**To:** design team
**Subject:** kick-off, four-axis manipulator arm with gripper for a small tracked vehicle

An integrator is fitting tracked inspection vehicles for one customer's site team, who now send people in to lift, turn and carry away suspect objects. We will build three arms a year. It is a middle-priced product: reliability comes before the last saving, but every spend must pay back over those few arms.

**Work**
- Lift 6.8 kg at full reach, at least 1,000 mm from the shoulder axis. This is rare, a few lifts a day.
- Pick objects off ground 300 mm below the deck, ahead of the vehicle. The vehicle turns to aim the arm.
- Turn the hand without end, either way, with the load's centre up to 150 mm off the hand's axis.
- Open at least 250 mm between the fingertips, and grip with 100 N there.
- Go from stowed to full reach within 20 s.
- Keep hold of arm and load when power fails or the stop button is pressed.

**Fit**
- Stowed: at most 300 mm above the deck and 900 mm long.
- Mass: at most 16 kg.
- The deck has two rows of three M6 threads, 40 mm apart in a row, with the rows 392 mm apart.
- The vehicle supplies 24 V, CAN and a stop line through one sealed connector. The arm may draw 290 W.
- It reports the position of every joint that places or turns the hand, its motor currents and the humidity inside.

**Surroundings and service**
- Outdoors, in rain and dust: IP54.
- The site team must be able to change the electronics and the shoulder motor with hand tools, with the arm still on the vehicle.

We have a general machine and fabrication shop. Suppliers nearby offer casting, moulding, forging, extrusion, printing, gear cutting, heat treatment, finishing and circuit boards, and the usual catalogues are open to us.

The designer's answer:

## What the load asks of each joint

The payload weighs 66.7 N, and the worst place to hold it is in the fingertip pads.

- **Shoulder:** 66.7 N × 1.20 m = 80 N m. The arm's own weight adds about 49 N m, an estimate until it is weighed. Total: 129 N m.
- **Elbow:** 66.7 N × 0.75 m = 50 N m, plus about 20 N m of own weight. Total: 70 N m.
- **Wrist roll:** 66.7 N × 0.15 m = 10 N m.

## Long reach, short stow

A one-piece boom with 1,000 mm of reach cannot fold into 900 mm. I use a 565 mm lower link and a forearm that folds back over it. The finger pivots lie 604 mm along the forearm, either side of a roll axis 88 mm above the elbow, so the forearm rests above the link.

| Choice | Taken | Alternative | Why it loses |
|---|---|---|---|
| Shoulder drive | Worm gear | Push rod | Within 180° its lever falls to zero |
| Elbow drive | Linear actuator, 1.24 kg | Worm drive like the shoulder's | Motor, brake and wheel alone are 1.92 kg; at 565 mm they load the shoulder with up to 10.7 N m, the actuator with under 7 |
| Wrist motor | Beside the forearm | In line | It would block the middle, where the gripper's lead must pass |
| Gripper lead | Slip ring | Coiled cable | It ends an endless turn |

The lower link is two beams, 80 mm apart inside, with the actuator between them. Each is a closed box of 1.5 mm sheet, 20 mm thick and tapering from 75 to 58 mm. Half the shoulder moment on a section modulus of about 4,600 mm³ gives 14 MPa, and the actuator's thrust adds about 4 MPa. The closed box is there for twist.

## A shoulder that lifts and holds

A 52 mm gearmotor gives 18 N m at 36 rpm. Through a one-start worm and a 20-tooth wheel:

- Torque: 18 × 20 × 0.43 = 155 N m, against 129 N m.
- Speed: 36 × 6 / 20 = 10.8°/s.
- Tooth force at the rated 154 N m: 154 / 0.030 = 5.1 kN. It runs along the worm, so the worm has taper roller bearings.

The wheel is aluminium bronze on 43 mm centres. I estimate its flank pressure at 570 MPa, and 620 at the drive's peak, of 660 allowed, still to be tested. Two 8 mm keys drive the shaft. One alone would press on the bronze at 205 MPa; two share unevenly and count as one and a half, which makes 137 MPa.

I don't trust worm friction to hold a load. A spring brake of 0.2 N m sits on the motor's tail. Even a frictionless worm passes back only 129 / 20 = 6.5 N m, which any motor reduction above 33:1 brings within the brake's hold.

The shaft's ends are hexagons, 17 mm across flats, and each slit hub is pinched onto its hexagon. Four toe screws, 102 mm apart along the base, take 129 / 0.102 / 2 = 630 N each.

Folded, the link lies on two acetal rests. At 180° its sensor alone would let a fault drive it on into the vehicle, so there the cross member meets two aluminium posts, 74 mm ahead of the axis. At the drive's peak, with arm and load, they take (185 + 129) / 0.074 = 4.2 kN, or 31 MPa over the 69 mm² that each one offers. A front toe screw is then pulled with 4,200 / 4 + 185 / 0.102 / 2 = 1,960 N. Even a soft A2-50 M6 takes 210 × 20.1 = 4,200 N; its rivet nut's pull-out load has to be checked. In use the controller halts the link at 179°.

## An elbow that pushes

The actuator gives 2,000 N over a 175 mm stroke. Its lever about the elbow is 44 mm folded and 48 mm fully open, so it gives 88 and 96 N m at the ends and more between. I rate the joint at 80 N m. Its screw should lock itself, which is to be tested.

The gear case swings past the elbow axis, so a through shaft is impossible. Two 12 mm stub pins carry the forearm instead.

## A hand that turns without end

A 6 N m motor drives 34 teeth into 78: 6 × 78/34 × 0.88 = 12 N m. The hollow spindle runs in two bearings 50 mm apart. A six-way slip ring behind it gives three 2 A ways to each pole of the 1.5 A gripper motor.

I don't trust the motor's reduction alone to hold a load off the axis, so a spring brake of 0.2 N m sits in the motor's tail. Even frictionless gears pass back only 10 × 34/78 = 4.4 N m, which any motor reduction above 22:1 brings within the brake's hold.

## A grip that stays shut

One worm turns two 26-tooth wheels, so the fingers move together. Each gets 3 × 26 × 0.44 / 2 = 17 N m, or 120 N at the pads' middle, 141 mm out. The lead angle is only 4.8°, so the worm should hold without power. Lifting 66.7 N between two pads needs friction of 0.28 while the pads are near parallel, which dry rubber gives; wet and dusty objects have to be tried. A pin in each finger stops it at 60°.

## Made three at a time

No mould or die pays back, so nearly everything is cut from stock.

| Pieces | Material | Process, and what it asks |
|---|---|---|
| Base, channel, forearm tube | 6061-T6 | Sawn from section, milled, drilled |
| Beam skins | 5052-H32 | Laser-cut and folded, then welded |
| Gearbox, hubs, wrist case, gripper frame | 6061-T6 | Milled; pocket corners take a cutter, paired seats share a set-up, the hubs' hexagons are broached |
| Wrist sleeve, forearm plug, motor flange, link stops | 6061-T6 | Turned |
| Spindle, wrist gear | 7075-T6 | Turned, gear hobbed |
| Worms, cross shaft, finger shafts | 42CrMo4 | Turned; worm threads hardened and polished |
| Fingers, cheeks | 6061-T6 | Laser-cut plate; fitted holes finished afterwards |
| Forearm cap | PA12 | Powder printed |
| Hub cover | Acetal | Laser-cut sheet |

Motors, actuator, worm wheels, bearings, seals, encoders, slip ring and connectors are bought.

## Leads across three joints

A loop runs from the base's side to a swivelling gland on the hub. The harness then follows the near beam, crosses the elbow between the cheeks and enters the forearm from below. Beams and forearm root are open to drain, and hold only leads and sealed connectors. Base, gearboxes and motor covers have gaskets, O-rings or lip seals.

The stop line feeds the motor relay, the gate drivers and both brakes, so a stop does not depend on the processor.

At 24 V the controller caps the motors' total current at 11 A. Shoulder and elbow together take 5 + 4 = 9 A, so the cap holds back only starting peaks and the 11.5 A of all four at once.

## Assembly and service

Welded groups are finished first. The gearbox is built on the bench and bolted through the channel to the base. Motor, beams and actuator follow, then the forearm with its wrist, and the gripper last.

The boards ride on a tray that draws out with the rear cover after four screws. The shoulder motor's cover carries no load: three screws free it, and three more free the motor. The brake leaves with the motor, so the link must first be propped up, or laid on its rests with the elbow open. A prop of adjustable length, with a strap at its head, must come in the arm's box, since a failed motor can leave the link raised at any angle; it isn't in the model yet. With the elbow folded, the actuator's motor blocks the cover's way out.

## Against the brief

| Target | Verdict |
|---|---|
| 6.8 kg at full reach | Met on torque: 155 against 129, 80 against 70 N m; wheel life to be tested |
| Reach 1,000 mm | Met: 1,200 mm to the pads |
| Ground 300 mm below deck | Met: link 20° above level, forearm straight down, mid-finger 367 mm below |
| Endless roll, load 150 mm off | Endless turn and drive met: 12 against 10 N m; the pads' hold on a load so far off the axis missed. Thin objects need 10 / 0.008 = 1,250 N on 8 mm wide pads, against 120. Even at 150 mm, the easiest thickness, one pad must bear 67 / 2 + 10 / 0.15 = 100 N by friction, and 120 × tan 30° = 69 N at right angles to that because it leans: friction of about 1 |
| 250 mm opening, 100 N | Opening met with the fixed pads: 316 mm; to be checked with swivelling ones, which narrow it. Grip to be tested: 17 / 0.166 = 102 N at the very tip, which rests on an estimated efficiency; hold on leaning pads missed |
| Full reach in 20 s | Met: elbow 175 / 12 = 14.6 s, shoulder at most 180 / 10.8 = 16.7 s, both joints moving |
| Hold without power | Shoulder met with a motor geared above 33:1, wrist with one above 22:1, ratios that the orders must name; elbow and gripper to be tested |
| Stowed 300 × 900 mm | Met with the narrow pads: 270 × 792 mm, hand rolled flat; height to be checked with the broad ones |
| 16 kg | Budget 12 kg, piece estimate 14.0 kg; to be weighed |
| Deck threads | Met: two rows of three M6 holes, 40 mm apart, the rows 112 + 280 = 392 mm apart |
| One sealed connector | One socket drawn for the vehicle's cable; its contacts for 15 A, CAN and stop line have to be specified |
| 290 W | To be tested with the motors capped at 11 A: 264 W of motors, 12 W stop line and 2.5 W logic make 279 W, which leaves 11 W for converter losses. Without the cap, 276 W of motors would make it 291 W at rated currents, and more at starts. At 30 V, the top of the supply's range, 11 A is 330 W, so the cap must fall as the voltage rises |
| Position, current and humidity reports | Positions met: two encoders and the actuator's potentiometer. Four current channels and one humidity sensor to be tested on the boards |
| IP54 | To be tested |
| Service on the vehicle | Electronics met by layout; shoulder motor to be tested, with the link held as above |
| Middle price | Not costed; parts and shop hours have to be priced before release |

Weak spots that stay open:

- The shoulder wheel works near its limit, which suits rare full lifts only. If it fails its life test, it must grow.
- No stop keeps a faulty arm off someone within its reach, so the manual keeps people out of it while the arm has power. The buyer has yet to be asked whether the site can ensure that; if not, a sensor must open the stop line.
- The pinched hexagon may keep some of its 0.04 mm of play. If so, each hub must be fitted to its shaft.
- The driver transistors may run close to their heat limit, and need a heat test first. Their losses have to be worked out, and a heat sink added if they run too hot.
- Wide objects meet slanted pads. At 250 mm each pad leans 45°, so an object needs friction of about 1 or it is squeezed out. The tip pads must swivel and be much broader; width, grip, opening and stowed height have to be worked out together.

You should know that the model that follows doesn't have the broad, swivelling pads yet. They hold up its release; the current cap is software and can follow before delivery.

design.py (build123d, millimetres) builds the pieces and their assembly, and ends with product, the parts list, where each made piece names the folder of its shop programs. Its other words: bodies: what moves as one, the first standing still; joins: how the copies of a body hold; joints: a tree, each at 0 in the pose drawn; stops: copies that meet at the end of a range; loops: pins that close a linkage; couples: gears, screws, belts and cables; cables: drawn only; order: each copy with the way it comes from, and how far; show: about six seconds of the product at work; stands: false if it is held, hung or bolted down; mounted: what a wall, door or bench holds; slack: loose by nature, but captive; yearly: how many are made in a year; spec: the ratings, loads, sizes and flows of such a product; drives: what moves each axis; tools: tool points with their payload. Part 1 of 4:

FILE: design.py
"""Four-axis manipulator arm for a tracked vehicle: worm shoulder, push-rod elbow, wrist roll and two-finger gripper."""
import math
from typing import NamedTuple

from build123d import *


# ---------------------------------------------------------------- axes and pose
SHOULDER_Z = 127  # shoulder axis above the foot
LINK_LENGTH = 565  # shoulder to elbow
ROLL_OFFSET = 88  # elbow pivot to roll axis
CASE_AT, PALM_AT = 364, 604  # back of the oval case and finger pivots, along the roll axis from the elbow
LIFT, OPENING, ROLL, SPREAD = 62, 83, 64, 44
LIFT_MAX, OPENING_MIN, OPENING_MAX, SPREAD_MAX = 180, 1, 125, 60  # the elbow's range is the actuator's stroke

# ---------------------------------------------------------------- standards
PITCH = {3: 0.5, 4: 0.7, 5: 0.8, 6: 1, 8: 1.25, 20: 1.5}
CLEAR = {3: 3.4, 4: 4.5, 5: 5.5, 6: 6.6}
CAP_HEAD = {3: 5.5, 4: 7, 5: 8.5, 6: 10}  # ISO 4762
BUTTON_HEAD = {3: (5.7, 1.65), 4: (7.6, 2.2), 5: (9.5, 2.75), 6: (10.5, 3.3), 8: (14, 4.4)}  # ISO 7380
SINK = 2.24  # ISO 10642 head, in diameters
LEAD_IN = 0.5
GASKET, GASKET_GAP = 1, 0.8  # rubber sheet, and the gap that it is squeezed into
SHIM = 0.2  # chosen at assembly, to take up a worm's end play
O_CORD, O_DEPTH, O_WIDTH = 1.5, 1.2, 2  # O-ring cord, its room under the bore, its groove; fitted with silicone grease
RAW_FIT, SLIP_FIT, SPIGOT_FIT = 0.2, 0.04, 0.06  # under a drawn tube's bore, under a reamed bore, under a tube's machined socket
SEAL_CUT, MOUTH_CUT, RAMP = 0.4, 1.2, 15  # a socket over the tube's raw bore: at the O-ring, and at the screw holes, which pass clear of it; the ramp between them
CIRCLIP = {10: (1, 9.6, 1.1, 3.3, 1.8), 12: (1, 11.5, 1.1, 3.3, 1.8), 14: (1, 13.4, 1.1, 3.5, 2.1), 25: (1.2, 23.9, 1.3, 4.4, 3)}  # DIN 471: thickness, groove, slot, lug, back
KEYWAY = {3: (3, 1.8, 1.4), 4: (4, 2.5, 1.8), 5: (5, 3, 2.3), 8: (7, 4, 3.3)}  # DIN 6885 by width: height, depth in shaft, depth in hub
B6004, B6805, B6802, B708 = (20, 42, 12), (25, 37, 7), (15, 24, 5), (8, 22, 7)  # bore, outside, width
B30202, CUP_WIDTH, CONE_WIDTH = (15, 35, 11.75), 10, 11  # taper roller bearing
BUSH = (12, 14, 7, 20, 1)  # flanged bush: bore, outside, length, flange, flange thickness


class Round(NamedTuple):
    """A turned piece along z. Each step is (diameter, z at which it ends[, its own bevel]), a bore of 0 is solid, a groove is (diameter, z, width)."""
    start: float
    outside: list
    inside: list = []
    grooves: list = []
    lead: float = LEAD_IN


class Gear(NamedTuple):
    module: float
    teeth: int
    z0: float
    z1: float
    backlash: float


class Worm(NamedTuple):
    module: float
    d: float
    length: float


class Motor(NamedTuple):
    d: float
    gearbox: float
    can: float
    shaft: float
    shaft_length: float
    boss: float
    boss_height: float
    circle: float
    thread: int
    thread_depth: float
    key: tuple
    key_z: float
    collar: float  # on the shaft, inside the gearbox


def ring_of(radius, count, first=0):
    return [(radius * math.cos(math.radians(first + 360 * k / count)), radius * math.sin(math.radians(first + 360 * k / count))) for k in range(count)]


def four(x, y):
    return [(x, y), (-x, y), (-x, -y), (x, -y)]


def centres(gear, worm):
    return (worm.d + gear.module * gear.teeth) / 2


def worm_step(worm):
    """The threaded step of a worm, bevelled to its root so that the thread ends in no feather edge."""
    return worm.d + 2 * worm.module, worm.length / 2, 2.25 * worm.module


def seal_bore(raw, fit=0):
    return raw + SEAL_CUT - fit


def mouth_bore(raw, fit=0):
    return raw + MOUTH_CUT - fit


def ring_groove(raw, z):
    return seal_bore(raw) - 2 * O_DEPTH, z, O_WIDTH


# ---------------------------------------------------------------- base
BASE_W, BASE_H, BASE_WALL, BASE_R = 120, 50, 3, 4
BASE_FRONT, BASE_REAR, BASE_LIP = -128, 296, 4  # both ends are cut back at 45 degrees above the lip
FOOT_HOLES = [(x, y) for x in (-40, 0, 40) for y in (BASE_FRONT + 16, BASE_REAR - 16)]  # M6 to the vehicle's deck
REAR_FOOT_HOLES, FOOT_SINK = FOOT_HOLES[1::2], 2.1  # countersunk, so that the tray draws out over their screws
BULKHEAD, BULKHEAD_R, FRONT_BULKHEAD_Y, REAR_FRAME_Y = 6, 2, -78, 240
BULKHEAD_SIZE = (BASE_W - 2 * BASE_WALL - RAW_FIT, BASE_H - 2 * BASE_WALL - RAW_FIT)
WINDOW, WINDOW_R = (90, 32), 3.5  # the tray passes through it
BULKHEAD_POCKET, BULKHEAD_POCKET_Y = (102, 24, 4), 4  # inside
REAR_COVER, REAR_COVER_T, REAR_COVER_SCREWS = (108, 40), 4, four(50, 12)
SPONGE, COVER_SPACER = 3, (3.2, 5, 2)  # the cover's gasket, and the spacers down to which it is squeezed
REAR_COVER_Y = REAR_FRAME_Y + BULKHEAD + COVER_SPACER[2]
SOCKET_HOLE, SOCKET_SCREWS, SOCKET_FLANGE, SOCKET_FLANGE_T = 20, four(11.5, 11.5), 29, 2.5  # shell 14 square-flange socket
SOCKET_THREAD, SOCKET_NOSE, SOCKET_BACK = 22, 14, 13
SOCKET_GASKET, SOCKET_GAP, SEALING_WASHER = 0.5, 0.4, (4.3, 9, 0.8)
SIDE_SOCKET_Y, SIDE_SOCKET_Z = -20, 27
PLUG_SEAT = 5  # the plug's ring above the socket's seat
PLUG = Round(0, [(29, 18), (24, 32), (20, 44), (22, 48), (16, 58)], [(SOCKET_THREAD, SOCKET_NOSE - PLUG_SEAT), (0, 40), (12, 58)], lead=1.5)
SADDLE, SADDLE_Z, SADDLE_SCREW = (9, 26, 7), 54, (10, 5.5, 2.5)  # the backshell's cable clamp; its screws off the middle, their heads across and high
LOOP_AT, LOOP_WAY = (-144, 24, 44), (0.5, 1, 0.5)  # the outside cable's bight
CHANNEL_W, CHANNEL_H, CHANNEL_T, CHANNEL_FRONT, CHANNEL_REAR = 100, 25, 3, -82, 246
DECK_Z = BASE_H + CHANNEL_T
CHANNEL_WINDOWS = [(0, 38, 70), (145, 50, 136)]  # under the gearbox and the motor: place, width, length
REST_D, REST_THREAD, RESTS = 12, 14.5, [(41, 79), (-41, 79)]  # the stowed link lies on them
LINK_STOPS = [(41, -74), (-41, -74)]  # the cross member meets them when the link is level ahead; the front bulkhead lies below
BOLT_X, TOE_Y, TAIL_Y = 34, 51, 226  # the six M6 that hold the shoulder down
DECK_BOLTS = four(BOLT_X, TOE_Y) + [(BOLT_X, TAIL_Y), (-BOLT_X, TAIL_Y)]
RIVET_NUT, RIVET_NUT_SINK, RIVET_NUT_THREAD = 9, 1, (-6, -17)  # hole, countersink, thread from and to
WIRE_Y, WIRE_HOLE = 49.5, 14  # the one way for the shoulder's leads; their plugs pass it
WIRE_BUSH = Round(-CHANNEL_T - BASE_WALL - 1, [(WIRE_HOLE + 0.5, 6.5)], [(0, 1), (11.5, 6.5)], lead=0.7)  # stays on the leads, and seals base, channel and motor flange to each other
MOTOR_LEAD, SENSOR_LEAD, BRAKE_LEAD, LEAD_APART = 1.8, 2, 1.6, 2.2  # each has its own hole in the bush, so far off the middle

# ---------------------------------------------------------------- tray and boards
TRAY_W, TRAY_T, TRAY_Z, TRAY_FRONT, TRAY_BEND = 86, 2, 9.5, -4, 2
TRAY_TAB, TRAY_TAB_TOP, TRAY_NOTCH = 20, 33, 12
TRAY_SCREWS_X, TONGUE_W, TONGUE_IN = 33, 30, 3.5
TONGUE_SLOT, TONGUE_LEAD = (2 * TONGUE_W, 2.6, TONGUE_IN + 0.8), 1.5
RUNNER, RUNNER_Y, RUNNER_GAP = 16, -58, 0.4  # folded down from the tongue, they slide on the floor and bring it to its slot
STANDOFF, STANDOFF_HOLE, CLINCH_HOLE = 5, 4.2, 5.4
BOARD_T, BOARD_R, BOARD_EDGE, BOARD_HOLE = 1.6, 3, 4.5, 3.2
CONTROLLER, CONTROLLER_Y = (84, 92), 174
DRIVER, DRIVER_YS = (84, 60), (94, 30)
BOARD_Z = TRAY_Z + STANDOFF
CONTROLLER_PLUGS = {"host power": (-10, 33), "host signal": (10, 39.5), "rear power": (-22, -37), "front power": (-10, -37),
                    "rear signal": (14, -40), "front signal": (14, -31), "shoulder sensor": (20, 26), "arm sensors": (20, -22), "brake": (21, 33)}
DRIVER_PLUGS = {"power": (-19, 24.5), "signal": (14, 25), "left motor": (-19, -23.5), "right motor": (19, -23.5)}


def board_holes(size):
    return four(size[0] / 2 - BOARD_EDGE, size[1] / 2 - BOARD_EDGE)


BOARD_SITES = [(CONTROLLER, CONTROLLER_Y)] + [(DRIVER, y) for y in DRIVER_YS]
STANDOFFS = [(x, y + at) for size, at in BOARD_SITES for x, y in board_holes(size)]

# ---------------------------------------------------------------- shoulder
SHOULDER_WORM = Worm(3, 26, 40)
SHOULDER_TEETH = Gear(3, 20, -10.5, 10.5, 0.2)  # throated
WORM_DROP = centres(SHOULDER_TEETH, SHOULDER_WORM)
BOX_X, BOX_Y, BOX_TOP, BOX_UNDER = 33, 41, 34, -25  # gearbox about the shoulder axis
WORM_CASE_X, WORM_CASE_UNDER = 21, -64
BOX_POCKET, WHEEL_SLOT, POCKET_R = (38, 70, -22.5), (27, 57, -31), 8.5  # width, length, floor
BEARING_X = 20
WORM_SHOULDER, WORM_RELIEF = 23.5, (29, 1)
WORM_END, WORM_SHIM = WORM_SHOULDER + B30202[2], (25, B30202[1], SHIM)
SIDE_SCREWS = four(31, 15)
TOP_T, TOP_SCREWS = 3, [(x, y) for x in (-27, 0, 27) for y in (3 - BOX_Y, 0, BOX_Y - 3) if x or y]
PLATE_T, PILLAR, TOE = 6, (14, 11), (59, 11, 4.5)  # side plate; pillar width and depth; toe end, height and root radius
PLATE_UNDER = DECK_Z - SHOULDER_Z
FOOT_RIB = 2  # along the foot of a side plate, it widens the toes round their screws
PLATE_POCKET, PLATE_POCKET_Y = (52, 44, 4), -49  # inside, between the pillars
SHOULDER_SEAL = (25, 35, 6)
SENSOR_HOLE, SENSOR_WAY, SENSOR_MOUTH = 3.5, (22.5, 6.5), (6, 3)  # up and across from the worm's axis
RING = Round(0, [(28, 3), (40, 8)], [(25.04, 8)], lead=0.3)  # magnetic ring, from its nose
READER, READER_GAP, READER_SCREWS = (10, 20, 7), 20.5, [(26, 7), (26, -7)]
WHEEL_HUB, WHEEL_KEY = (-17, 12), (8, 28)
WHEEL_KEY_Z, WHEEL_RECESS = sum(WHEEL_HUB) / 2, (25.5, 23, 5)  # radius at the face and at the web, and half the web
SHOULDER_WHEEL = Round(WHEEL_HUB[0], [(38, SHOULDER_TEETH.z0), (68, SHOULDER_TEETH.z1), (38, WHEEL_HUB[1])], [(25, WHEEL_HUB[1])])
BEAM_IN, BEAM_T = 40, 20  # inner face of each beam, and its thickness
HEX, HEX_FROM, SHAFT_END, END_THREAD = 17, BEAM_IN - 0.5, 57, 16
CROSS_SHAFT = Round(-SHAFT_END, [(20, -BEARING_X), (26, -19), (31, WHEEL_HUB[0]), (25, BEARING_X - 0.2), (20, SHAFT_END)])
SEAL_SLEEVE = Round(BEARING_X + B6004[2], [(25, BEAM_IN)], [(20.02, BEAM_IN)], lead=0.4)
SHOULDER_MOTOR, MOTOR_Y = Motor(52, 58, 84, 12, 25, 32, 4, 44, 5, 10, (4, 18), 14.5, 18), 82
BRAKE, BRAKE_SOCKET, MOTOR_PLUG = (38, 20), (10, 7, 11), (11, 5, 9)  # spring brake on the motor's tail, with one socket for both on its side
DOG, DOG_DEPTH, DOG_PLAY, DOG_FIT = 6, 6.5, 0.2, 0.12  # the Oldham coupling's slots, and its tongues' play along and across them
COUPLING_DISC = Round(41.5, [(24, 56.3)])
SHOULDER_WORM_BLANK = Round(-WORM_SHOULDER - CONE_WIDTH, [(15, -WORM_SHOULDER), (18.5, -SHOULDER_WORM.length / 2), worm_step(SHOULDER_WORM), (18.5, WORM_SHOULDER),
                                                          (15, COUPLING_DISC.start + DOG_DEPTH - DOG_PLAY)], lead=0.3)
HUB_END = MOTOR_Y - SHOULDER_MOTOR.boss_height - DOG_PLAY
SHOULDER_COUPLING = Round(COUPLING_DISC.outside[0][1] - DOG_DEPTH + DOG_PLAY, [(22, HUB_END)], [(12.02, HUB_END)])
COVER_D, COVER_WALL, COVER_REAR = 60, 2, 245  # motor cover
COVER_BORE = COVER_D - 2 * COVER_WALL
FLANGE_STEP, FLANGE_RING_Y, FLANGE_REAR = 57.5, 60, 73  # the cover's screws and slot lie outside its O-ring
FLANGE_SCREWS, FLANGE_SEAT = ring_of(22, 4, 45), 63
WIRE_WAY, WIRE_WAY_D, WIRE_WAY_END, WIRE_HOLE_END, COVER_SLOT = -21.5, 8, 47, -18, 15  # under the O-ring to the wire bush
MOTOR_SPIGOT, MOTOR_PLATE_T, MOTOR_SCREW_SEAT, MOTOR_SCREW_ROOM = 34, 6, 3, 9.8
MOTOR_FLANGE = Round(WORM_END + SHIM, [(B30202[1] - SLIP_FIT, BOX_Y), (mouth_bore(COVER_BORE, SPIGOT_FIT), FLANGE_STEP), (seal_bore(COVER_BORE, SPIGOT_FIT), FLANGE_REAR)],
                     [(WORM_RELIEF[0], FLANGE_SEAT), (MOTOR_SPIGOT, FLANGE_REAR)], [ring_groove(COVER_BORE, FLANGE_RING_Y)])
MOTOR_PLATE = Round(FLANGE_SEAT, [(MOTOR_SPIGOT - SLIP_FIT, MOTOR_Y - MOTOR_PLATE_T), (COVER_BORE - 3 * RAW_FIT, MOTOR_Y)],
                    [(23, HUB_END), (SHOULDER_MOTOR.boss + 0.1, MOTOR_Y)])
SPIGOT_SCREW_Y, SPIGOT_SINK = 67.5, 10  # sunk below the flange's rim
MOTOR_DOWEL, MOTOR_DOWEL_IN, MOTOR_DOWEL_SLIP = (6, 20), 12, 6.03  # takes the torque of motor and brake from the plate into the flange
MOTOR_DOWEL_AT = ring_of(SHOULDER_MOTOR.circle / 2, 1, -70)[0]
COVER_SCREW_ANGLES = (0, 90, 270)  # top and both sides
MOTOR_COVER = Round(BOX_Y, [(COVER_D, COVER_REAR, 0)], [(mouth_bore(COVER_BORE), FLANGE_STEP), (seal_bore(COVER_BORE), FLANGE_REAR + 1), (COVER_BORE, COVER_REAR, 0)], lead=0.3)
MOTOR_CAP = Round(-7, [(COVER_BORE - RAW_FIT, 0), (COVER_D, 3)], [(51, 0.5), (0, 3)], lead=0.8)

# ---------------------------------------------------------------- lower link (x along it, y toward the forearm, z outward from a beam's inner face)
HUB_FRONT, HUB_REAR, HUB_HALF, HUB_R = -36, 86, 37.5, 8
HUB_TONGUE = (10, 68, 16.6)  # enters the beam
HUB_POCKETS = [(17, 70, -24, 24), (-9, 13, 18.5, 33.5), (-9, 13, -33.5, -18.5)]  # from and to, along and across
HUB_WINDOWS = [(17, 39, -24, 24)] + HUB_POCKETS[1:]  # through the pockets' floors, which drain by them
HUB_FLOOR, HUB_POCKET_R = 2, 6.5
HUB_WIRE, HUB_WIRE_Z = 12, 10
SLIT, SLIT_END = 1.5, (6, 15)  # the hub is slit into its window, by way of a hole, and pinched on the hexagon
PINCH_X, PINCH_Z, PINCH_SEAT, PINCH_THREAD = -17, 9, 9, 12.6
WASHER_SEAT, END_WASHER = (26, 2.5), (8.4, 24, 2)
HUB_SCREWS = [(x, y) for x in (-27, 36, 66) for y in (-29, 29)]
CROSS_T, CROSS_UNDER, CROSS_LIP, CROSS_ARCH, CROSS_SCREW_Y, CROSS_SCREW_SEAT = 14, -33, 2.5, 34, 22, 11
CROSS_SCREWS = [(HUB_REAR - CROSS_T / 2, y) for y in (-CROSS_SCREW_Y, CROSS_SCREW_Y)]
CROSS_POCKET, CROSS_POCKET_Y = (32, 42, 9), 13  # toward the gearbox
ROD_PIN, EAR_R, EAR_IN, EAR_T = (108, 12), 12, 11.2, 8
BEAM_END, BEAM_END_HALF, SHEET, BEND_R = 550, 29, 1.5, 1.5
TAPER = math.degrees(math.atan((HUB_HALF - BEAM_END_HALF) / (BEAM_END - HUB_REAR)))
LUG_END, LUG_HALF, LUG_R = 589, 21, 8
HARNESS_X, GROMMET = 520, (12, 8, 16, 2)  # hole, bore, flange, flange thickness
DRAIN, BEAM_DRAINS = 4, [(HUB_REAR + HUB_TONGUE[0] + 2, y) for y in (-31, 31)]  # at the foot of each beam's hollow, on its inner side
BOSS_D = 24
ELBOW_BOSS = Round(-8.8, [(BOSS_D, BEAM_T + 1)], [(12, BEAM_T + 1)])
HUB_COVER_T, HUB_CAP_T, HUB_CAP_HOLE = 5, 2, 16
GLAND_X, GLAND_HOLE, GLAND_THREAD, GLAND_HEX = 32, 20.2, 11, 5  # M20 x 1.5
GLAND_RISE, GLAND_BEND, GLAND_NOSE, GLAND_HANG = 17, 10.5, 20, 88  # its elbow swivels, and hangs so many degrees below level

# ---------------------------------------------------------------- actuator (z from its rear pin to its rod, motor toward -x)
RETRACTED, STROKE, ROD_D, EYE_W, PIN_D = 366.5, 175, 22, 20, 10
GEAR_CASE, BARREL, NOSE, CAN = (41, 14, 76), (40, 337), (42, 345), (36, 182)  # diameter and where each ends
CAN_OFFSET, CAN_CAP, UNIT_SCREW = 40, 5, (5, 1.8)  # the motor's end cap; a screw's head across and high
ACTUATOR_SOCKET, ACTUATOR_PLUG = (14, 2, 5), Round(-6, [(11, 0), (9, 5)])  # collar across and high, and the socket's depth

# ---------------------------------------------------------------- forearm (x forward from the elbow, y up)
ROOT_W, ROOT_H, ROOT_WALL, ROOT_R, ROOT_REAR, ROOT_FRONT = 60, 40, 2, 3, -13, 262
ROOT_BEVEL = 14  # the tube's rear end leans, so that its foot backs the cheeks' legs; the cap fills the wedge
ROOT_SLOT, ROOT_SLOT_X = (26, 3.5), 150
ROOT_SCREW_X, CAP_SCREW_X = 212, 0
ROOT_WIRES_X, ROOT_BRANCH_X = (6, 50), 150  # harness in and actuator lead out, underneath; wrist lead out, at the side
ACTUATOR_BIGHT = [((49, 51, -12), (0.2, -0.4, -1)), ((62, 49, -22), (1, 0, 0)), ((74, 45, -9), (0, -0.5, 1))]  # places and headings along the actuator lead's 76 of slack
CHEEK_T, LEG_R, CHEEK_BRIDGE, CHEEK_FRONT, CHEEK_FILLET, CHEEK_ARCH = 6, 20, 6, 124, 10, 25
LUG_PIN, LUG_PIN_R = (92, 36), 16
CAP_T, CAP_R, CAP_RIM, CAP_EAR = 7, 11.5, 10, (21, 11, 16)  # cap thickness on the axis and top radius; its rim's length; its ears' length, thickness, height
EYE_SPACER = Round(EYE_W / 2 + 0.4, [(16, ROOT_W / 2 - CHEEK_T)], [(PIN_D + 0.1, ROOT_W / 2 - CHEEK_T)])
ROOT_SOCKET, ROOT_SOCKET_R = (seal_bore(ROOT_W - 2 * ROOT_WALL), seal_bore(ROOT_H - 2 * ROOT_WALL)), 8.4  # the mouth is milled to size for the plug
LEAD_SOCKET = Round(-26, [(6, -19), (10, 0)], [(0, -7), (6.5, 0)])  # an M8 connector in a lead
LEAD_PLUG = Round(-7, [(6.5, 0), (10, 19), (6, 26)])
ROOT_PLUGS_X, ROOT_PLUGS_Z = {"gripper": -13, "encoder": 12, "motor": 22.5}, 68  # behind the cap


def pivot_pin(d, grip, head):
    """A headed pin with a circlip groove beyond its grip; the head's underside is z = 0."""
    _, groove, slot, _, _ = CIRCLIP[d]
    return Round(-head[1], [(head[0], 0), (d - SLIP_FIT, grip + slot + 1.4)], [], [(groove, grip, slot)], 0.4)


ELBOW_GRIP, LUG_GRIP, ROD_GRIP = BEAM_IN + BEAM_T + 1 - ROOT_W / 2 + CHEEK_T + 0.4, ROOT_W + 0.8, 2 * (EAR_IN + EAR_T) + 0.4
ELBOW_PIN, LUG_PIN_BLANK, ROD_PIN_BLANK = pivot_pin(12, ELBOW_GRIP, (17, 5)), pivot_pin(PIN_D, LUG_GRIP, (14, 3)), pivot_pin(PIN_D, ROD_GRIP, (14, 3))

# ---------------------------------------------------------------- wrist (z along the roll axis from the back of the oval case, x toward the motor)
TUBE_D, TUBE_WALL = 50, 2
TUBE_BORE = TUBE_D - 2 * TUBE_WALL
PLUG_Z, PLUG_LENGTH, PLUG_NECK, PLUG_SPIGOT = ROOT_FRONT - CASE_AT, 60, 4, 24
PLUG_FLATS, PLUG_CORNER = ROOT_SOCKET[1] - SPIGOT_FIT, ROOT_SOCKET_R + 1
TUBE_MOUTH, TUBE_SEAL = mouth_bore(TUBE_BORE), seal_bore(TUBE_BORE)
MOUTH_LAND, SEAL_LAND = TUBE_MOUTH - SPIGOT_FIT, TUBE_SEAL - SPIGOT_FIT
SLEEVE_Z, SLIP_RING_Z = PLUG_Z + PLUG_NECK, PLUG_Z + PLUG_NECK + PLUG_SPIGOT
SLEEVE_SCREW_Z, SIDE_ANGLES = SLEEVE_Z + 12, (90, 180, 270)
SLIP_RING, SLIP_RING_FLANGE, SLIP_RING_ROTOR, SLIP_RING_SCREWS = (22, 24), (44.5, 2.4), (7.8, 9), ring_of(17.5, 3)
PLUG_STEP, PLUG_RING_Z, PLUG_DRAIN = SLEEVE_Z + 15, SLIP_RING_Z - 5.5, 3
FOREARM_PLUG = Round(PLUG_Z - PLUG_LENGTH, [(ROOT_SOCKET[0] - SPIGOT_FIT, PLUG_Z - 1), (49, SLEEVE_Z, 0), (MOUTH_LAND, PLUG_STEP), (SEAL_LAND, SLIP_RING_Z)],
                     [(SLIP_RING[0] + 0.1, SLIP_RING_Z)], [ring_groove(TUBE_BORE, PLUG_RING_Z)])
PLUG_ROOM = (45, 26, PLUG_LENGTH - 2)
REAR_BEARING_Z, FRONT_BEARING_Z = -55, -5
CASE_RECESS = FRONT_BEARING_Z + B6805[2]
WRIST_SLEEVE = Round(SLEEVE_Z, [(TUBE_D, 0)], [(TUBE_MOUTH, PLUG_STEP), (TUBE_SEAL, REAR_BEARING_Z - 3), (34, REAR_BEARING_Z), (B6805[1], 0)], lead=0.3)
BEARING_SPACER = Round(REAR_BEARING_Z + B6805[2], [(B6805[1] - 0.1, FRONT_BEARING_Z)], [(34, FRONT_BEARING_Z)], lead=0.3)
SLEEVE_SCREWS = ring_of(21.75, 5, 36)
WRIST_TEETH, PINION_TEETH = Gear(1, 78, 13, 22, 0.08), Gear(1, 34, 13, 22, 0.08)
WRIST_CENTRES = WRIST_TEETH.module * (WRIST_TEETH.teeth + PINION_TEETH.teeth) / 2
CASE_R, CASE_ROOM, CASE_T, CASE_FLOOR, CASE_HOLE, MOUNT_NOSE = 48, 41, 24, 4.5, 33, 24
LID_T, LID_Z, LID_LIP, WRIST_SEAL = 8, CASE_T + GASKET_GAP, 54, (50, 62, 7)
LID_POCKET_R, LID_POCKET_W, LID_POCKET_ARC, LID_POCKET_DEPTH = 28, 25, 240, 5.5  # round the pinion's bearing
PINION_RELIEF = (21, 0.6)  # under that bearing
RIM_R = (CASE_R + CASE_ROOM) / 2
LID_SCREWS = ring_of(RIM_R, 6)[2:5] + [(WRIST_CENTRES + x, y) for x, y in ring_of(RIM_R, 6, -60)[:3]] + [(WRIST_CENTRES / 2, RIM_R), (WRIST_CENTRES / 2, -RIM_R)]
DOWELS, DOWEL, DOWEL_IN, DOWEL_SLIP = [(0, RIM_R), (WRIST_CENTRES, -RIM_R)], (3, 10), 5.5, 3.03
WRIST_WAY, WRIST_WAY_D, WRIST_WAY_SLOT = -18.5, 3, (8, 7)  # sensor lead, through the motor's mount
WRIST_KEY, WRIST_KEY_Z, GEAR_HOLES, GEAR_HOLE = (5, 10), 16, ring_of(27, 6, 30), 16
WRIST_GEAR = Round(CASE_RECESS + RING.outside[-1][1], [(36, WRIST_TEETH.z0), (80, WRIST_TEETH.z1)], [(25, WRIST_TEETH.z1)], lead=0.3)
HAND_TUBE_Z, SPINDLE_END, SPINDLE_SCREW_Z, SPINDLE_STEP, SPINDLE_RING_Z = 34, 56, 42, 46, 50
ROTOR_SEAT = SLIP_RING_ROTOR[0] + 1  # the slip ring's rotor finds its own line in it
SPINDLE = Round(-68, [(14, -59), (25, WRIST_TEETH.z1), (TUBE_D, HAND_TUBE_Z), (MOUTH_LAND, SPINDLE_STEP), (SEAL_LAND, SPINDLE_END)], [(ROTOR_SEAT, 28), (26, SPINDLE_END)],
                [(CIRCLIP[25][1], REAR_BEARING_Z - CIRCLIP[25][2], CIRCLIP[25][2]), ring_groove(TUBE_BORE, SPINDLE_RING_Z)])
SPINDLE_WAY, SPINDLE_WAY_FROM = 16, -58
WRIST_MOTOR, WRIST_MOTOR_Z, MOUNT_STEP, MOUNT_RING_Z = Motor(42, 50, 81, 8, 22, 25, 2.5, 32, 4, 8, (3, 16), 12.5, 12), -24, -6.5, -11  # the last 20 of its can hold a spring brake
LEAD_SLEEVE = Round(WRIST_MOTOR_Z + WRIST_WAY_SLOT[1], [(WRIST_WAY_D + 0.1, CASE_FLOOR + 0.5)], [(2, CASE_FLOOR + 0.5)], lead=0.2)
WRIST_MOUNT = Round(WRIST_MOTOR_Z, [(SEAL_LAND, MOUNT_STEP), (MOUTH_LAND, 0), (MOUNT_NOSE - SLIP_FIT, 2)], [(WRIST_MOTOR.boss + 0.1, WRIST_MOTOR_Z + 2.8), (21, 2)],
                    [ring_groove(TUBE_BORE, MOUNT_RING_Z)], 0.3)
FLOATING_BORE = 8.1  # a keyed hub finds its own line on the motor's shaft
PINION = Round(WRIST_MOTOR_Z + 3, [(15, PINION_TEETH.z0), (36, PINION_TEETH.z1), (17.5, LID_Z), (B6802[0], LID_Z + B6802[2])], [(FLOATING_BORE, -2, 0), (11.5, LID_Z + B6802[2])], lead=0.3)
WRIST_COVER_Z, WRIST_COVER_SCREW_Z, WRIST_COVER_ANGLES = -170, -4, (90, 270)
WRIST_COVER = Round(WRIST_COVER_Z, [(TUBE_D, 0, 0)], [(TUBE_BORE, WRIST_MOTOR_Z - 1, 0), (TUBE_SEAL, MOUNT_STEP), (TUBE_MOUTH, 0)], lead=0.3)
WRIST_LEADS = [(2.8, 1.5), (1.8, -1.5)]  # motor and encoder: diameter, and where each passes the cap's grommet
WRIST_CAP = Round(-SHEET, [(TUBE_D, 0), (TUBE_BORE - RAW_FIT, 7)], [(GROMMET[0], 0), (42, 7)], lead=0.3)

# ---------------------------------------------------------------- gripper (x forward from the finger pivots, y across, z toward the fingers)
GRIP_WORM = Worm(1.5, 18, 22)  # self-locking
GRIP_TEETH = Gear(1.5, 26, -7, 7, 0.15)  # throated
PIVOT_Y = centres(GRIP_TEETH, GRIP_WORM)
PIVOTS = [(0, PIVOT_Y), (0, -PIVOT_Y)]
FRAME, FRAME_R, WHEEL_ROOM, GRIP_SHOULDER = (50, 116, 36), 3, 44, 15
GRIP_END, GRIP_SHIM = GRIP_SHOULDER + B708[2], (16, B708[1], SHIM)
FRAME_SCREWS = four(19, 52)
NECK_SCREWS, NECK_SCREW_SEAT, ACCESS_HOLE = four(10.5, 12.5), -17, 7.5  # on the back wall, reached through plugged holes under the palm pad
ACCESS_PLUG = Round(-6, [(ACCESS_HOLE + 0.4, 0)], lead=0.6)
GRIP_COVER_T, GRIP_COVER_BOSS, GRIP_COVER_Z = 6, 2, FRAME[2] / 2 + GASKET_GAP
BUSH_Z = GRIP_COVER_Z - GRIP_COVER_BOSS
PALM_PAD = (45, 34, 3)
NECK_LENGTH, NECK_SCREW_Z, NECK_STEP, NECK_RING_Z, NECK_SEAT, NECK_COUNTERBORE = 30, 12.5, 9.5, 3.5, 6, 6  # from the motor's face
NECK_Z = -FRAME[0] / 2 - NECK_LENGTH
GRIP_MOTOR = Motor(36, 39.5, 57, 8, 20, 22, 2.5, 28, 3, 7, (3, 14), 11.5, 12)
GRIP_NECK = Round(0, [(SEAL_LAND, NECK_STEP), (MOUTH_LAND, NECK_LENGTH), (B708[1] - SLIP_FIT, -NECK_Z - GRIP_END - SHIM)],
                  [(GRIP_MOTOR.boss + 0.1, 2.8), (19, -NECK_Z - GRIP_END - SHIM)], [ring_groove(TUBE_BORE, NECK_RING_Z)], 0.3)
HAND_TUBE_END = PALM_AT - FRAME[0] / 2 - CASE_AT
HAND_MOTOR_Z = HAND_TUBE_END - NECK_LENGTH
HAND_TUBE = Round(HAND_TUBE_Z, [(TUBE_D, HAND_TUBE_END, 0)], [(TUBE_MOUTH, SPINDLE_STEP), (TUBE_SEAL, SPINDLE_END + 1), (TUBE_BORE, HAND_MOTOR_Z - 1),
                                                              (TUBE_SEAL, HAND_MOTOR_Z + NECK_STEP), (TUBE_MOUTH, HAND_TUBE_END)], lead=0.3)
HAND_PLUG_Z = 34  # the gripper's lead is parted here, in the spindle's hollow
TANG, TANG_PLAY, TANG_FROM, TANG_TO = 4, 0.15, -33, -23.5
GRIP_WORM_BLANK = Round(TANG_FROM, [(8, -GRIP_SHOULDER), (12, -GRIP_WORM.length / 2), worm_step(GRIP_WORM), (12, GRIP_SHOULDER), (8, GRIP_END)], lead=0.4)
COUPLING_FLOOR = NECK_Z + GRIP_MOTOR.shaft_length + 0.3
GRIP_COUPLING = Round(NECK_Z + GRIP_MOTOR.boss_height + 0.5, [(16, TANG_TO - 0.3)], [(FLOATING_BORE, COUPLING_FLOOR), (0, TANG_TO - 0.3)], lead=0.4)
GRIP_WHEEL = Round(-10, [(22, GRIP_TEETH.z0), (43, GRIP_TEETH.z1), (22, 10)], [(14, 10)], lead=0.4)
FINGER_T, FINGER_Z, SQUARE, SQUARE_FIT, FINGER_KEY = 8, 25.5, 9, 0.08, (5, 16)
SQUARE_TURN = 90 / GRIP_TEETH.teeth  # a quarter tooth off the keyway, so that one wheel and shaft suit both sides of the worm
FINGER_SHOULDER, FINGER_CORD = BUSH_Z - BUSH[4] - 0.25, 1.2  # an O-ring lies over each upper bush
FINGER_SHAFT = Round(-22.3, [(12 - SLIP_FIT, -FINGER_SHOULDER), (14 - SLIP_FIT / 2, -GRIP_WHEEL.start), (17, FINGER_SHOULDER), (12 - SLIP_FIT, FINGER_Z + FINGER_T - 0.3)], [],
                     [(CIRCLIP[14][1], GRIP_WHEEL.start - CIRCLIP[14][2], CIRCLIP[14][2])], 0.4)
PAD_T, TIP_PAD, TIP_X, ROOT_PAD, ROOT_PAD_AT, ROOT_PAD_ANGLE = 4, 50, 166, 30, (37, -5), 12
TIP_FACE = PAD_T - PIVOT_Y
KNUCKLE, MIDDLE_PAD = ((113, -21), (77, 2)), (32, 2)  # the slanted face between those pads, and its own pad
STOP_PIN, STOP_R, STOP_AT, STOP_PLAY, STOP_DEPTH = (8, 12), 17.5, 42, 0.4, 4  # each finger's pin runs in an arc of the cover, and meets its end at full open
STOP_HOLE = 7.97  # a press fit


# ================================================================ features
def stepped(start, steps, lead, inside=False):
    """The outline (r, z) of turned steps, with a lead-in on each corner that stands out; a low step in a bore is a ramp."""
    points, z0, out = [], start, -1 if inside else 1
    for k, (d, z1, *bevel) in enumerate(steps):
        for z, way, other in ((z0, 1, k - 1), (z1, -1, k + 1)):
            rise = round(out * (d - steps[other][0]) / 2, 3) if 0 <= other < len(steps) else math.inf
            if inside and 0.1 < rise <= 0.4:
                points.append((d / 2, z + way * rise / math.tan(math.radians(RAMP))))
                continue
            c = bevel[0] if bevel else min(lead, rise / 2, (z1 - z0) / 3) if d and rise > 0.4 else 0
            points += [(d / 2 - out * c, z), (d / 2, z + way * c)][::way] if c else [(d / 2, z)]
        z0 = z1
    return list(dict.fromkeys(points))


def half_section(piece):
    with BuildSketch(Plane.XZ) as section:
        bore = piece.inside or [(0, piece.outside[-1][1])]
        Polygon(*stepped(piece.start, piece.outside, piece.lead), *stepped(piece.start, bore, piece.lead, True)[::-1], align=None)
        for d, z, width in piece.grooves:
            with Locations((d / 2, z)):
                Rectangle(5, width, align=Align.MIN, mode=Mode.SUBTRACT)
    return section.sketch


DOWN, UP = (Align.CENTER, Align.CENTER, Align.MAX), (Align.CENTER, Align.CENTER, Align.MIN)


def bore(d, depth, lead=0):
    Cylinder(d / 2, depth, align=DOWN, mode=Mode.SUBTRACT)
    if lead:
        Cone(d / 2, d / 2 + lead, lead, align=DOWN, mode=Mode.SUBTRACT)


def tap_drill(m):
    return round(m - PITCH[m] + 0.01, 1)


def tapped(m, depth):
    """A blind thread, drilled two pitches deeper."""
    bore(m, depth)
    bore(tap_drill(m), depth + 2 * PITCH[m])


def countersunk(m, depth):
    bore(CLEAR[m], depth)
    Cone(m / 2, SINK * m / 2, (SINK - 1) * m / 2, align=DOWN, mode=Mode.SUBTRACT)


def radial(radius, z, angles):
    """Places on a cylinder about z, each with its own z pointing outward."""
    return [Rot(0, 0, a) * Pos(radius, 0, z) * Rot(0, 90, 0) for a in angles]


def spots(frame, points, z=0, flip=False):
    return [frame * Pos(x, y, z) * Rot(180 * flip, 0, 0) for x, y in points]


def key_seat(d, key, z, angles=(0,)):
    """The outline of a closed keyway on a shaft along z, at the keyway's floor."""
    with BuildSketch(*radial(d / 2 - KEYWAY[key[0]][1], z, angles)) as seat:
        SlotOverall(key[1], key[0])
    return seat.sketch


def keyway_top(d, width):
    return d / 2 + KEYWAY[width][2]


def hub_keyway(d, width):
    Box(keyway_top(d, width), width, 400, align=(Align.MIN, Align.CENTER, Align.CENTER), mode=Mode.SUBTRACT)


def toothed(gear):
    """All that the hob leaves: involute teeth of 20 degrees, with a tooth on +x."""
    pitch, angle = gear.module * gear.teeth / 2, math.radians(20)
    base, root, tip = pitch * math.cos(angle), pitch - 1.25 * gear.module, pitch + gear.module + 0.2
    involute = lambda r: math.tan(a := math.acos(min(base / r, 1))) - a
    half = lambda r: (math.pi * gear.module / 2 - gear.backlash) / (2 * pitch) + involute(pitch) - involute(r)
    radii = [max(base, root) + (tip - max(base, root)) * (k / 4) ** 1.5 for k in range(5)]
    edges = []
    for k in range(gear.teeth):
        mid, step = math.tau * k / gear.teeth, math.tau / gear.teeth
        at = lambda r, a: Vector(r * math.cos(mid + a), r * math.sin(mid + a), gear.z0)
        edges += [Edge.make_spline([at(r, side * half(r)) for r in radii]) for side in (-1, 1)]
        edges += [Edge.make_line(at(tip, -half(tip)), at(tip, half(tip))), Edge.make_three_point_arc(at(root, half(root)), at(root, step / 2), at(root, step - half(root)))]
        if root < base:
            edges += [Edge.make_line(at(root, side * half(root)), at(base, side * half(base))) for side in (-1, 1)]
    return Solid.extrude(Face(Wire.combine(edges)[0]), (0, 0, gear.z1 - gear.z0))


def tooth_gaps(gear):
    blank = Solid.make_cylinder(gear.module * (gear.teeth / 2 + 2), gear.z1 - gear.z0, Plane.XY.offset(gear.z0))
    return blank.cut(toothed(gear))


def groove_width(worm, r):
    """The width of a worm's groove at a radius: half the lead on the pitch line, flanks of 20 degrees."""
    return math.pi * worm.module / 2 + 2 * (r - worm.d / 2) * math.tan(math.radians(20))


def worm_grooves(worm):
    """A right-handed groove, one solid a turn, which crosses +x at z = 0."""
    lead, root, over = math.pi * worm.module, worm.d / 2 - 1.25 * worm.module + 0.05, worm.d / 2 + worm.module + 0.3
    corners = [(r, 0, side * groove_width(worm, r) / 2) for r, side in ((root, -1), (over, -1), (over, 1), (root, 1))]
    turn = Solid.sweep(Face(Wire.make_polygon(corners)), Edge.make_helix(lead, lead, worm.d / 2), is_frenet=True)
    turns = math.ceil(worm.length / 2 / lead + 0.4)
    return [Pos(0, 0, k * lead) * turn for k in range(-turns, turns)]


def swept_flank(gear, worm, r, z, side):
    """The angle to which a worm's thread sweeps out a wheel's gap, at radius r and z across the face."""
    apart, angles = centres(gear, worm), []
    nearest = apart - math.sqrt((worm.d / 2 + 1.2 * worm.module) ** 2 - z**2)
    for k in range(-24, 25):
        height = r - (r - nearest) * (k / 24) ** 2
        along, up = math.copysign(math.sqrt(max(r**2 - height**2, 0)), k), apart - height
        thread = math.pi * worm.module - groove_width(worm, math.hypot(up, z)) + gear.backlash
        flank = side * thread / 2 + worm.module / 2 * math.atan2(z, up)
        angles.append(math.atan2(along, height) + (flank - along) / (apart - worm.d / 2))
    return max(angles) if side > 0 else min(angles)


def throated_gap(gear, worm, outside):
    """One gap of a worm wheel, half a pitch from +x, lofted through five sections across the face."""
    sections = []
    for z in [(gear.z1 + 0.3) * k / 2 for k in range(-2, 3)]:
        root = centres(gear, worm) - math.sqrt((worm.d / 2 + 1.2 * worm.module) ** 2 - z**2)
        at = lambda r, a: Vector(r, 0, z).rotate(Axis.Z, math.degrees(a) + 180 / gear.teeth)
        radii = [root + (outside - root) * share for share in (0.03, 0.2, 0.4, 0.6, 0.8, 1)]
        left, right = ([at(r, swept_flank(gear, worm, r, z, side)) for r in radii] for side in (1, -1))
        sections.append(Wire([Edge.make_spline(right, parameters=list(range(6))), Edge.make_three_point_arc(right[-1], at(outside + 0.2, 0), left[-1]),
                              Edge.make_spline(left[::-1], parameters=list(range(6))), Edge.make_line(left[0], right[0])]))
    return Solid.make_loft(sections)


def worm_wheel(blank, gear, worm):
    """Right-handed, with a tooth on +x."""
    gap = throated_gap(gear, worm, max(d for d, _ in blank.outside) / 2 + 0.1)
    with BuildPart() as wheel:
        revolve(half_section(blank), Axis.Z)
        Torus(centres(gear, worm), worm.d / 2 - worm.module, mode=Mode.SUBTRACT)  # the throat
        with PolarLocations(0, gear.teeth):
            add(gap, mode=Mode.SUBTRACT)
    return wheel.part


def tongue(width, root, way, angle=0):
    """Cuts away both sides of a shaft's end from root on, up (way 1) or down (-1), and leaves a tongue along x or at that angle."""
    with PolarLocations(width / 2, 2, angle + 90):
        with Locations((0, 0, root)):
            Box(20, 40, 20, align=(Align.MIN, Align.CENTER, Align.MIN if way > 0 else Align.MAX), mode=Mode.SUBTRACT)


def revolved(piece):
    with BuildPart() as turned:
        revolve(half_section(piece), Axis.Z)
    return turned.part


# ================================================================ base
SIDE_WALL = Location(Plane((-BASE_W / 2, SIDE_SOCKET_Y, SIDE_SOCKET_Z), (0, 1, 0), (-1, 0, 0)))


def make_base_tube():
    slope = BASE_H - BASE_LIP
    with BuildPart() as base:
        with BuildSketch(Plane.XZ.offset(-BASE_REAR)):
            with Locations((0, BASE_H / 2)):
                RectangleRounded(BASE_W, BASE_H, BASE_R)
                RectangleRounded(BASE_W - 2 * BASE_WALL, BASE_H - 2 * BASE_WALL, BASE_R - BASE_WALL, mode=Mode.SUBTRACT)
        extrude(amount=BASE_REAR - BASE_FRONT)
        with BuildSketch(Plane.YZ):
            Polygon((BASE_FRONT, BASE_LIP), (BASE_FRONT + slope, BASE_H), (BASE_FRONT, BASE_H), align=None)
            Polygon((BASE_REAR, BASE_LIP), (BASE_REAR, BASE_H), (BASE_REAR - slope, BASE_H), align=None)
        extrude(amount=BASE_W, both=True, mode=Mode.SUBTRACT)
        with Locations(spots(Pos(), FOOT_HOLES, BASE_WALL)):
            bore(CLEAR[6], BASE_WALL)
        with Locations(spots(Pos(), REAR_FOOT_HOLES, BASE_WALL)):
            bore(CLEAR[6], BASE_WALL, FOOT_SINK)
        with Locations(spots(Pos(), DECK_BOLTS, BASE_H)):
            bore(RIVET_NUT, BASE_WALL, RIVET_NUT_SINK)
        with Locations((0, WIRE_Y, BASE_H)):
            bore(WIRE_HOLE, BASE_WALL)
        with Locations(SIDE_WALL):
            bore(SOCKET_HOLE, BASE_WALL)
        with Locations(spots(SIDE_WALL, SOCKET_SCREWS)):
            bore(3, BASE_WALL)
    return base.part


def make_front_bulkhead():
    with BuildPart() as bulkhead:
        with BuildSketch():
            RectangleRounded(*BULKHEAD_SIZE, BULKHEAD_R)
        extrude(amount=BULKHEAD)
        with BuildSketch(Plane.XY.offset(BULKHEAD)):  # takes the tray's tongue
            with Locations((0, TRAY_Z + TRAY_T / 2 - BASE_H / 2)):
                SlotOverall(*TONGUE_SLOT[:2])
        extrude(amount=-TONGUE_SLOT[2], mode=Mode.SUBTRACT)
        chamfer(bulkhead.faces().sort_by(Axis.Z)[-1].inner_wires()[0].edges(), TONGUE_LEAD)
        with BuildSketch(Plane.XY.offset(BULKHEAD)):
            with Locations((0, BULKHEAD_POCKET_Y)):
                RectangleRounded(*BULKHEAD_POCKET[:2], HUB_POCKET_R)
        extrude(amount=-BULKHEAD_POCKET[2], mode=Mode.SUBTRACT)
    return bulkhead.part


def make_rear_frame():
    with BuildPart() as frame:
        with BuildSketch():
            RectangleRounded(*BULKHEAD_SIZE, BULKHEAD_R)
            RectangleRounded(*WINDOW, WINDOW_R, mode=Mode.SUBTRACT)
        extrude(amount=BULKHEAD)
        with Locations(spots(Pos(), REAR_COVER_SCREWS, BULKHEAD)):
            bore(3, BULKHEAD)
    return frame.part


def make_rear_gasket():
    with BuildPart() as gasket:
        with BuildSketch():
            RectangleRounded(*REAR_COVER, WINDOW_R)
            RectangleRounded(*WINDOW, WINDOW_R, mode=Mode.SUBTRACT)
            with Locations(REAR_COVER_SCREWS):
                Circle(COVER_SPACER[1] / 2, mode=Mode.SUBTRACT)
        extrude(amount=SPONGE)
    return gasket.part


TRAY_SCREWS = [(TRAY_SCREWS_X, 0), (-TRAY_SCREWS_X, 0)]


def make_rear_cover():
    with BuildPart() as cover:
        with BuildSketch():
            RectangleRounded(*REAR_COVER, WINDOW_R)
            Circle(SOCKET_HOLE / 2, mode=Mode.SUBTRACT)
        extrude(amount=REAR_COVER_T)
        for points, d in ((REAR_COVER_SCREWS, CLEAR[3]), (TRAY_SCREWS, CLEAR[4]), (SOCKET_SCREWS, 3)):
            with Locations(spots(Pos(), points, REAR_COVER_T)):
                bore(d, REAR_COVER_T)
    return cover.part


TRAY_FOLD = REAR_COVER_Y - TRAY_T - TRAY_BEND  # where the flat of the tray ends
TRAY_TABS_X = (TRAY_W - TRAY_TAB) / 2

RUNNER_LEG = TRAY_Z + TRAY_T - BASE_WALL - RUNNER_GAP


def tray_floor():
    with BuildSketch() as floor:
        with Locations((0, TRAY_FRONT)):
            Rectangle(TRAY_W, TRAY_FOLD - TRAY_FRONT, align=(Align.CENTER, Align.MIN))
            Rectangle(TONGUE_W, TRAY_FRONT - FRONT_BULKHEAD_Y - BULKHEAD + TONGUE_IN, align=(Align.CENTER, Align.MAX))
        fillet(floor.vertices().filter_by(lambda v: v.Y < TRAY_FRONT + 1), 2)
        with Locations((0, TRAY_FOLD)):
            RectangleRounded(TRAY_W - 2 * TRAY_TAB, 2 * TRAY_NOTCH, 3, mode=Mode.SUBTRACT)
        for size, y in BOARD_SITES:  # room for the leads under each board
            with Locations((0, y)):
                RectangleRounded(size[0] - 22, size[1] - 14, 5, mode=Mode.SUBTRACT)
        with Locations(STANDOFFS):
            Circle(STANDOFF_HOLE / 2, mode=Mode.SUBTRACT)
    return floor.sketch


def fold_section(plane, t, radius, leg):
    """A right-angle bend from the end of a flat (y = 0 to t), and its leg up to y = leg."""
    with BuildSketch(plane) as fold:
        with Locations((0, t + radius)):
            Circle(t + radius)
            Circle(radius, mode=Mode.SUBTRACT)
        Rectangle(t + radius, t + radius, align=Align.MIN, mode=Mode.INTERSECT)
        with Locations((radius, t + radius)):
            Rectangle(t, leg - t - radius, align=Align.MIN)
    return fold.sketch


def make_tray():
    with BuildPart() as tray:
        extrude(tray_floor(), TRAY_T)
        for x in (-TRAY_TABS_X, TRAY_TABS_X):
            extrude(fold_section(Plane((x, TRAY_FOLD, 0), (0, 1, 0), (1, 0, 0)), TRAY_T, TRAY_BEND, TRAY_TAB_TOP - TRAY_Z), TRAY_TAB / 2, both=True)
        for side in (1, -1):
            extrude(fold_section(Plane((side * TONGUE_W / 2, RUNNER_Y, TRAY_T), (side, 0, 0), (0, side, 0)), TRAY_T, TRAY_BEND, RUNNER_LEG), RUNNER / 2, both=True)
        with Locations(spots(Pos(0, REAR_COVER_Y, BASE_H / 2 - TRAY_Z) * Rot(-90, 0, 0), TRAY_SCREWS)):
            bore(CLINCH_HOLE, TRAY_T)
    return tray.part


def bare_board(size):
    with BuildPart() as board:
        with BuildSketch():
            RectangleRounded(*size, BOARD_R)
            with Locations(board_holes(size)):
                Circle(BOARD_HOLE / 2, mode=Mode.SUBTRACT)
        extrude(amount=BOARD_T)
    return board.part


def make_controller_board():
    return bare_board(CONTROLLER)


def make_driver_board():
    return bare_board(DRIVER)


def make_channel():
    with BuildPart() as channel:
        with BuildSketch(Plane.XZ.offset(-CHANNEL_REAR)):
            Rectangle(CHANNEL_W, CHANNEL_H, align=(Align.CENTER, Align.MIN))
            with Locations((0, CHANNEL_T)):
                Rectangle(CHANNEL_W - 2 * CHANNEL_T, CHANNEL_H, align=(Align.CENTER, Align.MIN), mode=Mode.SUBTRACT)
        extrude(amount=CHANNEL_REAR - CHANNEL_FRONT)
        with Locations(spots(Pos(), DECK_BOLTS, CHANNEL_T)):
            bore(CLEAR[6], CHANNEL_T)
        with Locations((0, WIRE_Y, CHANNEL_T)):
            bore(WIRE_HOLE, CHANNEL_T)
        with Locations(spots(Pos(), RESTS + LINK_STOPS, 0, True)):
            countersunk(4, CHANNEL_T)
        with BuildSketch():
            for y, width, length in CHANNEL_WINDOWS:
                with Locations((0, y)):
                    RectangleRounded(width, length, POCKET_R)
        extrude(amount=CHANNEL_T, mode=Mode.SUBTRACT)
    return channel.part


def deck_post(drop):
    """Stands on the channel, and ends so far below the shoulder axis."""
    with BuildPart() as post:
        revolve(half_section(Round(0, [(REST_D, SHOULDER_Z - drop - DECK_Z)])), Axis.Z)
        with Locations(Rot(180, 0, 0)):
            tapped(4, REST_THREAD)
    return post.part


def make_stow_rest():
    return deck_post(HUB_HALF)


def make_link_stop():
    return deck_post(HUB_HALF + CROSS_LIP)


# ================================================================ shoulder
BOX_SIDES = [Location(Plane((s * BOX_X, 0, 0), (0, s, 0), (s, 0, 0))) for s in (1, -1)]  # x along the base, y up
BOX_REAR = Location(Plane((0, BOX_Y, -WORM_DROP), (0, 0, 1), (0, 1, 0)))  # x up, y across


def make_gearbox():
    with BuildPart() as box:
        with BuildSketch(Plane.XZ):
            with Locations((0, BOX_TOP)):
                Rectangle(2 * BOX_X, BOX_TOP - BOX_UNDER, align=(Align.CENTER, Align.MAX))
                Rectangle(2 * WORM_CASE_X, BOX_TOP - WORM_CASE_UNDER, align=(Align.CENTER, Align.MAX))
        extrude(amount=BOX_Y, both=True)
        for width, length, floor in (BOX_POCKET, WHEEL_SLOT):
            with BuildSketch(Plane.XY.offset(floor)):
                RectangleRounded(width, length, POCKET_R)
            extrude(amount=BOX_TOP - floor, mode=Mode.SUBTRACT)
        with Locations(BOX_SIDES):
            bore(B6004[1], BOX_X - BOX_POCKET[0] / 2, LEAD_IN)
            with Locations(SIDE_SCREWS):
                tapped(5, 11.5)
        with Locations(spots(BOX_SIDES[0], [(y, x) for x, y in READER_SCREWS])):
            countersunk(3, BOX_X - BOX_POCKET[0] / 2)
        with Locations(BOX_REAR):
            bore(B30202[1], BOX_Y + WORM_END, LEAD_IN)
            bore(WORM_RELIEF[0], BOX_Y + WORM_END + WORM_RELIEF[1])
            with Locations(FLANGE_SCREWS):
                tapped(4, 9.2)
            with Locations(SENSOR_WAY):
                bore(SENSOR_HOLE, BOX_Y - BOX_POCKET[1] / 2)
        with Locations(spots(Pos(), TOP_SCREWS, BOX_TOP)):
            tapped(3, 7.2)
    return box.part


def make_top_gasket():
    with BuildPart() as gasket:
        with BuildSketch():
            RectangleRounded(2 * (BOX_X + PLATE_T), 2 * BOX_Y, 2)
            RectangleRounded(BOX_POCKET[0], BOX_POCKET[1] - 2, POCKET_R, mode=Mode.SUBTRACT)
            with Locations(TOP_SCREWS):
                Circle(CLEAR[3] / 2, mode=Mode.SUBTRACT)
        extrude(amount=GASKET)
    return gasket.part


def make_top_plate():
    with BuildPart() as plate:
        with BuildSketch():
            RectangleRounded(2 * (BOX_X + PLATE_T), 2 * BOX_Y, 2)
        extrude(amount=TOP_T)
        with Locations(spots(Pos(), TOP_SCREWS, TOP_T)):
            bore(CLEAR[3], TOP_T)
    return plate.part


def make_side_plate():
    """x along the base, y up from the shoulder axis, z outward from the gearbox's face."""
    with BuildPart() as plate:
        with BuildSketch() as outline:
            with Locations((0, PLATE_UNDER)):
                Rectangle(2 * BOX_Y, BOX_TOP - PLATE_UNDER, align=(Align.CENTER, Align.MIN))
                Rectangle(2 * TOE[0], TOE[1], align=(Align.CENTER, Align.MIN))
            fillet(outline.vertices().filter_by(lambda v: abs(abs(v.X) - BOX_Y) + abs(v.Y - PLATE_UNDER - TOE[1]) < 0.01), TOE[2])
        extrude(amount=PLATE_T)
        with BuildSketch():  # the toes are twice as thick
            add(outline.sketch)
            Rectangle(2 * BOX_Y, 400, mode=Mode.SUBTRACT)
        extrude(amount=-PLATE_T)
        with Locations((0, PLATE_UNDER, PLATE_T)):
            Box(2 * TOE[0], TOE[1], FOOT_RIB, align=(Align.CENTER, Align.MIN, Align.MIN))
        with BuildSketch():  # pillars, on which the gearbox stands
            with Locations([(s * (BOX_Y - PILLAR[0] / 2), PLATE_UNDER) for s in (1, -1)]):
                Rectangle(PILLAR[0], BOX_UNDER - PLATE_UNDER, align=(Align.CENTER, Align.MIN))
        extrude(amount=-PILLAR[1])
        with BuildSketch():
            with Locations((0, PLATE_POCKET_Y)):
                RectangleRounded(*PLATE_POCKET[:2], HUB_POCKET_R)
        extrude(amount=PLATE_POCKET[2], mode=Mode.SUBTRACT)
        Cylinder((B6004[1] - SLIP_FIT) / 2, BOX_X - BEARING_X - B6004[2], align=DOWN)  # spigot, which holds the bearing in
        with Locations((0, 0, PLATE_T)):
            bore(SHOULDER_SEAL[1], 2 * PLATE_T, LEAD_IN)
            with Locations(SIDE_SCREWS):
                countersunk(5, PLATE_T)
        with Locations([Pos(x, PLATE_UNDER + TOE[1], BOLT_X - BOX_X) * Rot(-90, 0, 0) for x in (-TOE_Y, TOE_Y)]):
            bore(CLEAR[6], TOE[1])
    return plate.part


def make_shoulder_worm():
    with BuildPart() as worm:
        revolve(half_section(SHOULDER_WORM_BLANK), Axis.Z)
        for groove in worm_grooves(SHOULDER_WORM):
            add(groove, mode=Mode.SUBTRACT)
        tongue(DOG - DOG_FIT, COUPLING_DISC.start - DOG_PLAY, 1)
    return worm.part


def make_shoulder_wheel():
    hub, (mouth, floor, web) = SHOULDER_WHEEL.outside[0][0] / 2, WHEEL_RECESS
    with BuildPart() as wheel:
        add(worm_wheel(SHOULDER_WHEEL, SHOULDER_TEETH, SHOULDER_WORM))
        with BuildSketch(Plane.XZ):
            Polygon((hub, web), (floor, web), (mouth, SHOULDER_TEETH.z1), (hub, SHOULDER_TEETH.z1), align=None)
            mirror(about=Plane.XZ)
        revolve(axis=Axis.Z, mode=Mode.SUBTRACT)
        with PolarLocations(0, 2):
            hub_keyway(25, WHEEL_KEY[0])
    return wheel.part


SHAFT_ENDS = [Pos(0, 0, SHAFT_END), Rot(180, 0, 0) * Pos(0, 0, SHAFT_END)]


def make_cross_shaft():
    with BuildPart() as shaft:
        revolve(half_section(CROSS_SHAFT), Axis.Z)
        for end in SHAFT_ENDS:
            with BuildSketch(end):
                Circle(HEX)
                RegularPolygon((HEX - SLIP_FIT) / 2, 6, major_radius=False, mode=Mode.SUBTRACT)
            extrude(amount=HEX_FROM - SHAFT_END, mode=Mode.SUBTRACT)
        with Locations(SHAFT_ENDS):
            tapped(8, END_THREAD)
        for angle in (0, 180):
            extrude(key_seat(25, WHEEL_KEY, WHEEL_KEY_Z, [angle]), 5, mode=Mode.SUBTRACT)
    return shaft.part


def make_seal_sleeve():
    return revolved(SEAL_SLEEVE)


def make_shoulder_coupling():
    with BuildPart() as coupling:
        revolve(half_section(SHOULDER_COUPLING), Axis.Z)
        hub_keyway(SHOULDER_MOTOR.shaft, SHOULDER_MOTOR.key[0])
        tongue(DOG - DOG_FIT, SHOULDER_COUPLING.start + DOG_DEPTH, -1, 90)
    return coupling.part
